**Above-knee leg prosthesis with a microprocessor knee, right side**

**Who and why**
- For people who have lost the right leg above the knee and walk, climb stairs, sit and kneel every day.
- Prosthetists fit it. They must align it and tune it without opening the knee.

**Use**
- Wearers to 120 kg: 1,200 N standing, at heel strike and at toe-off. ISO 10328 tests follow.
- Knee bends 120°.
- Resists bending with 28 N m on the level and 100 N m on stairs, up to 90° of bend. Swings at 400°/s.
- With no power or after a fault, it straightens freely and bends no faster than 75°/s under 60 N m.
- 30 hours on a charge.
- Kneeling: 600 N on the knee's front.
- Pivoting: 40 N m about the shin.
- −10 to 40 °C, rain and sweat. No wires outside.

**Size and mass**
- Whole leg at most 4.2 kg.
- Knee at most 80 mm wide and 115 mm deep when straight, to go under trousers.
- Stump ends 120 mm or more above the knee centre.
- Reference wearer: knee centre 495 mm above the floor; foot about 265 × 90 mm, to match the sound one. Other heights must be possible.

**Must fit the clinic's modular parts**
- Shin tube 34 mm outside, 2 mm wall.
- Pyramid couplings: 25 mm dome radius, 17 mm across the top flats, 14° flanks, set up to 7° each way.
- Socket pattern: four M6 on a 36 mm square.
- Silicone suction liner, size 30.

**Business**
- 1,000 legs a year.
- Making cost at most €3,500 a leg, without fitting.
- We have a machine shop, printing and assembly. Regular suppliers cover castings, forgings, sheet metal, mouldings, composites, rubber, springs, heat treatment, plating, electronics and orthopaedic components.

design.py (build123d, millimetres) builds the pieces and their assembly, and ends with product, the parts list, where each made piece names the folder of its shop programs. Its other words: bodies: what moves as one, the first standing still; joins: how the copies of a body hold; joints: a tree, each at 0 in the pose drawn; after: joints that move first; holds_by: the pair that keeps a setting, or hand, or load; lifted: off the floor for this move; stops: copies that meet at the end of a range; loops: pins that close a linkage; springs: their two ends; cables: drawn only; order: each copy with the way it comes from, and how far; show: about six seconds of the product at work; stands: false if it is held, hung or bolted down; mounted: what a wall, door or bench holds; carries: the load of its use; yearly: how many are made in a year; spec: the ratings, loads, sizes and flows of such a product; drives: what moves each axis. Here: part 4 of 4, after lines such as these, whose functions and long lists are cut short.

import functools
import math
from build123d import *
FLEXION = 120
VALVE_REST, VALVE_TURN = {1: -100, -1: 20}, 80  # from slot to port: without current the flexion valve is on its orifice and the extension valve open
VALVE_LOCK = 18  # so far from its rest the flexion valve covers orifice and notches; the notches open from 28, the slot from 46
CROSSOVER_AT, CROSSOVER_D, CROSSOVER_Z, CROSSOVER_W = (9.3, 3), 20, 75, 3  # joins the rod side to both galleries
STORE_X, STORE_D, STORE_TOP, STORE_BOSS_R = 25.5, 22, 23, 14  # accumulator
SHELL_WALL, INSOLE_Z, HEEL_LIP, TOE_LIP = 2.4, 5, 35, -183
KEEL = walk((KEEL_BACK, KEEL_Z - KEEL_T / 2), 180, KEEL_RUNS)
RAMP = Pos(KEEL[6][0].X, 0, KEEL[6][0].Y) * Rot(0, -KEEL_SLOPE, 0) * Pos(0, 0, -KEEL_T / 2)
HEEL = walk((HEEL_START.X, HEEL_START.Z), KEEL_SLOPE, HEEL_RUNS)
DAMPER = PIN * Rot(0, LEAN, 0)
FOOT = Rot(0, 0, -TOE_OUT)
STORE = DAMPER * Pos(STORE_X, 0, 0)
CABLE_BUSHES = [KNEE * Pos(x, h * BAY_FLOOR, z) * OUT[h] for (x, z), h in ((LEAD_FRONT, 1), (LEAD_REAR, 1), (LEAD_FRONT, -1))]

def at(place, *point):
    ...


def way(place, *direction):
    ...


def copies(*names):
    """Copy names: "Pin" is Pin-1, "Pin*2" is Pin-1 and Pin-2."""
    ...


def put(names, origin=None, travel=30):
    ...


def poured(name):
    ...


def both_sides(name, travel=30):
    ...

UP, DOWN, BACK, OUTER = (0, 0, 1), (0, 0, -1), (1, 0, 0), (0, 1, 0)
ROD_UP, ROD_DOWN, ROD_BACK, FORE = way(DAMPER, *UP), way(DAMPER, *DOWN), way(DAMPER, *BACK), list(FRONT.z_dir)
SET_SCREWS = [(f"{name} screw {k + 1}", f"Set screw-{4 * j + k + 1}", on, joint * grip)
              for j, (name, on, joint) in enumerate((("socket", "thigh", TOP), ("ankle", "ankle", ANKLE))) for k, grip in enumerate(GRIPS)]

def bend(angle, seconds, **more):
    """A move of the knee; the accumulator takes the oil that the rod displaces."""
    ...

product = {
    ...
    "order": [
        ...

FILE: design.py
        {"group": "damper", "steps": [
            put("Cylinder"), *both_sides("Flanged bush", 10), put("Port plug*2", ROD_BACK, 10), put("Check ball*2", ROD_UP, 75), put("Check spring", ROD_UP, 75), put("Long check spring", ROD_UP, 75),
            put("Relief valve", ROD_UP, 45), put("@float", ROD_DOWN, 35), put("Accumulator spring", ROD_DOWN), put("Accumulator cap", ROD_DOWN, 10),
            put("@valves", ROD_UP, 70), put("Plate screw*2", ROD_UP, 55), put("Extension spring", ROD_UP, 90), put("@plunger", ROD_UP, 40),
            # An M3 screw goes through the cap into the accumulator's piston, and five turns of a nut on it draw the piston 2.5 mm off its roof. With the rod out and both valves open,
            # 32 ml of damper oil, ISO VG 15 with a viscosity index over 300 and filtered to 10 microns, go in under vacuum through the galleries at 20 degrees C. The screw comes out once the plugs are tight.
            put("@plug 1", ROD_UP, 20), put("@plug 2", ROD_UP, 20), put("Damper thermistor", OUTER, 10), put("Motor hood", ROD_UP, 45), put("Hood screw*2", ROD_UP, 20), poured("Lead anchor")]},
        {"group": "head", "steps": [
            put("Knee head"), put("Lock pin-1", UP, 15), put("Pyramid-1", UP, 20), put("Pyramid screw-1", DOWN, 65), put(["Bearing cup-1", "Bearing needles-1"], OUTER, 15),
            put("Bearing spacer", (0, -1, 0), 35), put(["Bearing cup-2", "Bearing needles-2"], (0, -1, 0), 15),
            *both_sides("Thrust washer", 10), put("@damper", ROD_BACK, 60), put("Upper pin", (0, -1, 0), 45), put("Ring magnet", OUTER, 10)]},
        {"group": "outer cover", "steps": [put("Outer side cover"), put("Charging socket", OUTER, 10), put("Sound membrane", (0, -1, 0), 20)]},
        {"group": "rear cover", "steps": [put("Rear cover"), put("Flexion bumper", (1, 0, 1), 10)]},
        {"group": "heel", "steps": [put("Heel spring"), put("Heel wedge", UP, 20)]},
        {"group": "foot", "steps": [
            put("Foot block"), put("Lock pin-2", UP, 15), put("Pyramid-2", UP, 20), put("Pyramid screw-2", DOWN, 35), put("Keel shim", DOWN), put("Keel", DOWN),
            put("Keel washer*2", DOWN), put("Keel screw*2", DOWN), put("@heel", DOWN),
            put(["Heel washer-1", "Heel washer-2"], way(FOOT * RAMP, *DOWN), 15), put("Heel bolt*2", way(FOOT * RAMP, *DOWN)), put(["Heel washer-3", "Heel washer-4"], way(FOOT * RAMP, *UP), 15),
            put("Heel nut*2", way(FOOT * RAMP, *UP), 15), put("Foot shell", UP, 150), put("Sole", DOWN, 15), put("Ankle adapter", UP),
            *(put(copy, way(place, *UP), 20) for _, copy, _, place in SET_SCREWS[4:]), put("Cuff", UP, 70), put("Tube", UP, 40), put("Clamp screw-2", way(FOOT, *OUTER), 25)]},
        {"group": "socket", "steps": [put("Socket"), put("Suction valve", (0, -1, 0), 15), put("Socket sleeve*4", DOWN), put("Socket adapter", DOWN), put("Anchor plate", UP, 320), put("Socket screw*4", UP, 320), put("Liner", UP, 320)]},
        put("Frame"), put("Extension bumper", UP, 60), {"put": copies("Angle sensor"), "path": [[0, 0, -19], [0, 20, 0]]}, put("Strain gauge", FORE, 10), put("Cable sleeve", FORE, 15), poured("Gauge potting"),
        *both_sides("Bay gasket", 20), put("Board", OUTER), put("Board screw*2", OUTER), put("Cell pad", (0, -1, 0)), put("Cell", (0, -1, 0)),
        # head and damper come from behind; 45 short of their place the rear hole lies open, and the damper's three plugs are passed through it
        {"put": ["@head"], "path": [[0, 0, 35], [20, 0, 0], [25, 0, -35], [40, 0, 0]]},
        put("Axle", OUTER, 70), *both_sides("Axle cap", 10), *both_sides("Axle screw", 15), put("Lower pin", OUTER, 60), *both_sides("Pin cap", 15), *both_sides("Pin screw", 20),
        *(put(f"Cable bush-{k + 1}", way(place, *UP), 20) for k, place in enumerate(CABLE_BUSHES)),
        put("Knee cap", (-1, 0, 0), 40), put("Cap screw*2", BACK, 80), put("Front cover", FORE, 15), put("@outer cover", OUTER), put("Inner side cover", (0, -1, 0)), *both_sides("Side screw", 15),
        put("@rear cover", BACK, 60), put("Cover screw*2", BACK, 20),
        put("Clamp ring", DOWN), put("@foot", DOWN, 45), put("Clamp screw-1", OUTER, 25),
        put("@socket", UP), *(put(copy, way(place, *UP), 20) for _, copy, _, place in SET_SCREWS[:4]),
    ],
    "show": [bend(18, 0.5, flexion=VALVE_LOCK), bend(2, 0.5, flexion=0), bend(62, 0.8, flexion=VALVE_TURN), bend(0, 0.8, flexion=0, extension=45),
             bend(FLEXION, 1.8, flexion=32, extension=0), bend(0, 1.6, flexion=0)],
    "stands": False,
    "mounted": ["Socket-1"],  # the wearer's thigh holds it
    "carries": [{"on": ["Sole-1"], "newtons": 1200, "way": UP}],
    "spec": {"grams": 3400,
             "volts": 3.7, "run_hours": 30,
             # the relief valve's 150 bar brake with 141 N m at 60 degrees, 112 at 80 and 90 at 90; the wearer's weight at toe-off and at heel strike
             "loads": [{"in": "Cylinder-1", "bar": 150}, {"on": "Keel-1", "newtons": 1200, "way": UP, "at": at(FOOT, KEEL[-3][0].X, 0, INSOLE_Z)},
                       {"on": "Heel spring-1", "newtons": 1200, "way": UP, "at": at(FOOT, HEEL[-2][0].X, 0, INSOLE_Z)}],
             "flows": [{"of": "oil", "bar": 150, "in": at(DAMPER, 0, 0, 20), "out": at(STORE, 3, 0, STORE_TOP - 1), "open": {"flexion valve": VALVE_TURN}, "shut": {"flexion valve": VALVE_LOCK}, "bore": 1.2},
                       {"of": "oil", "bar": 30, "in": at(DAMPER, 13.5, -4.5, CROSSOVER_Z + 1.5), "out": at(STORE, 3, 0, STORE_TOP - 1), "open": {"extension valve": 0}, "shut": {"extension valve": VALVE_TURN}, "bore": 1.2}]},
}
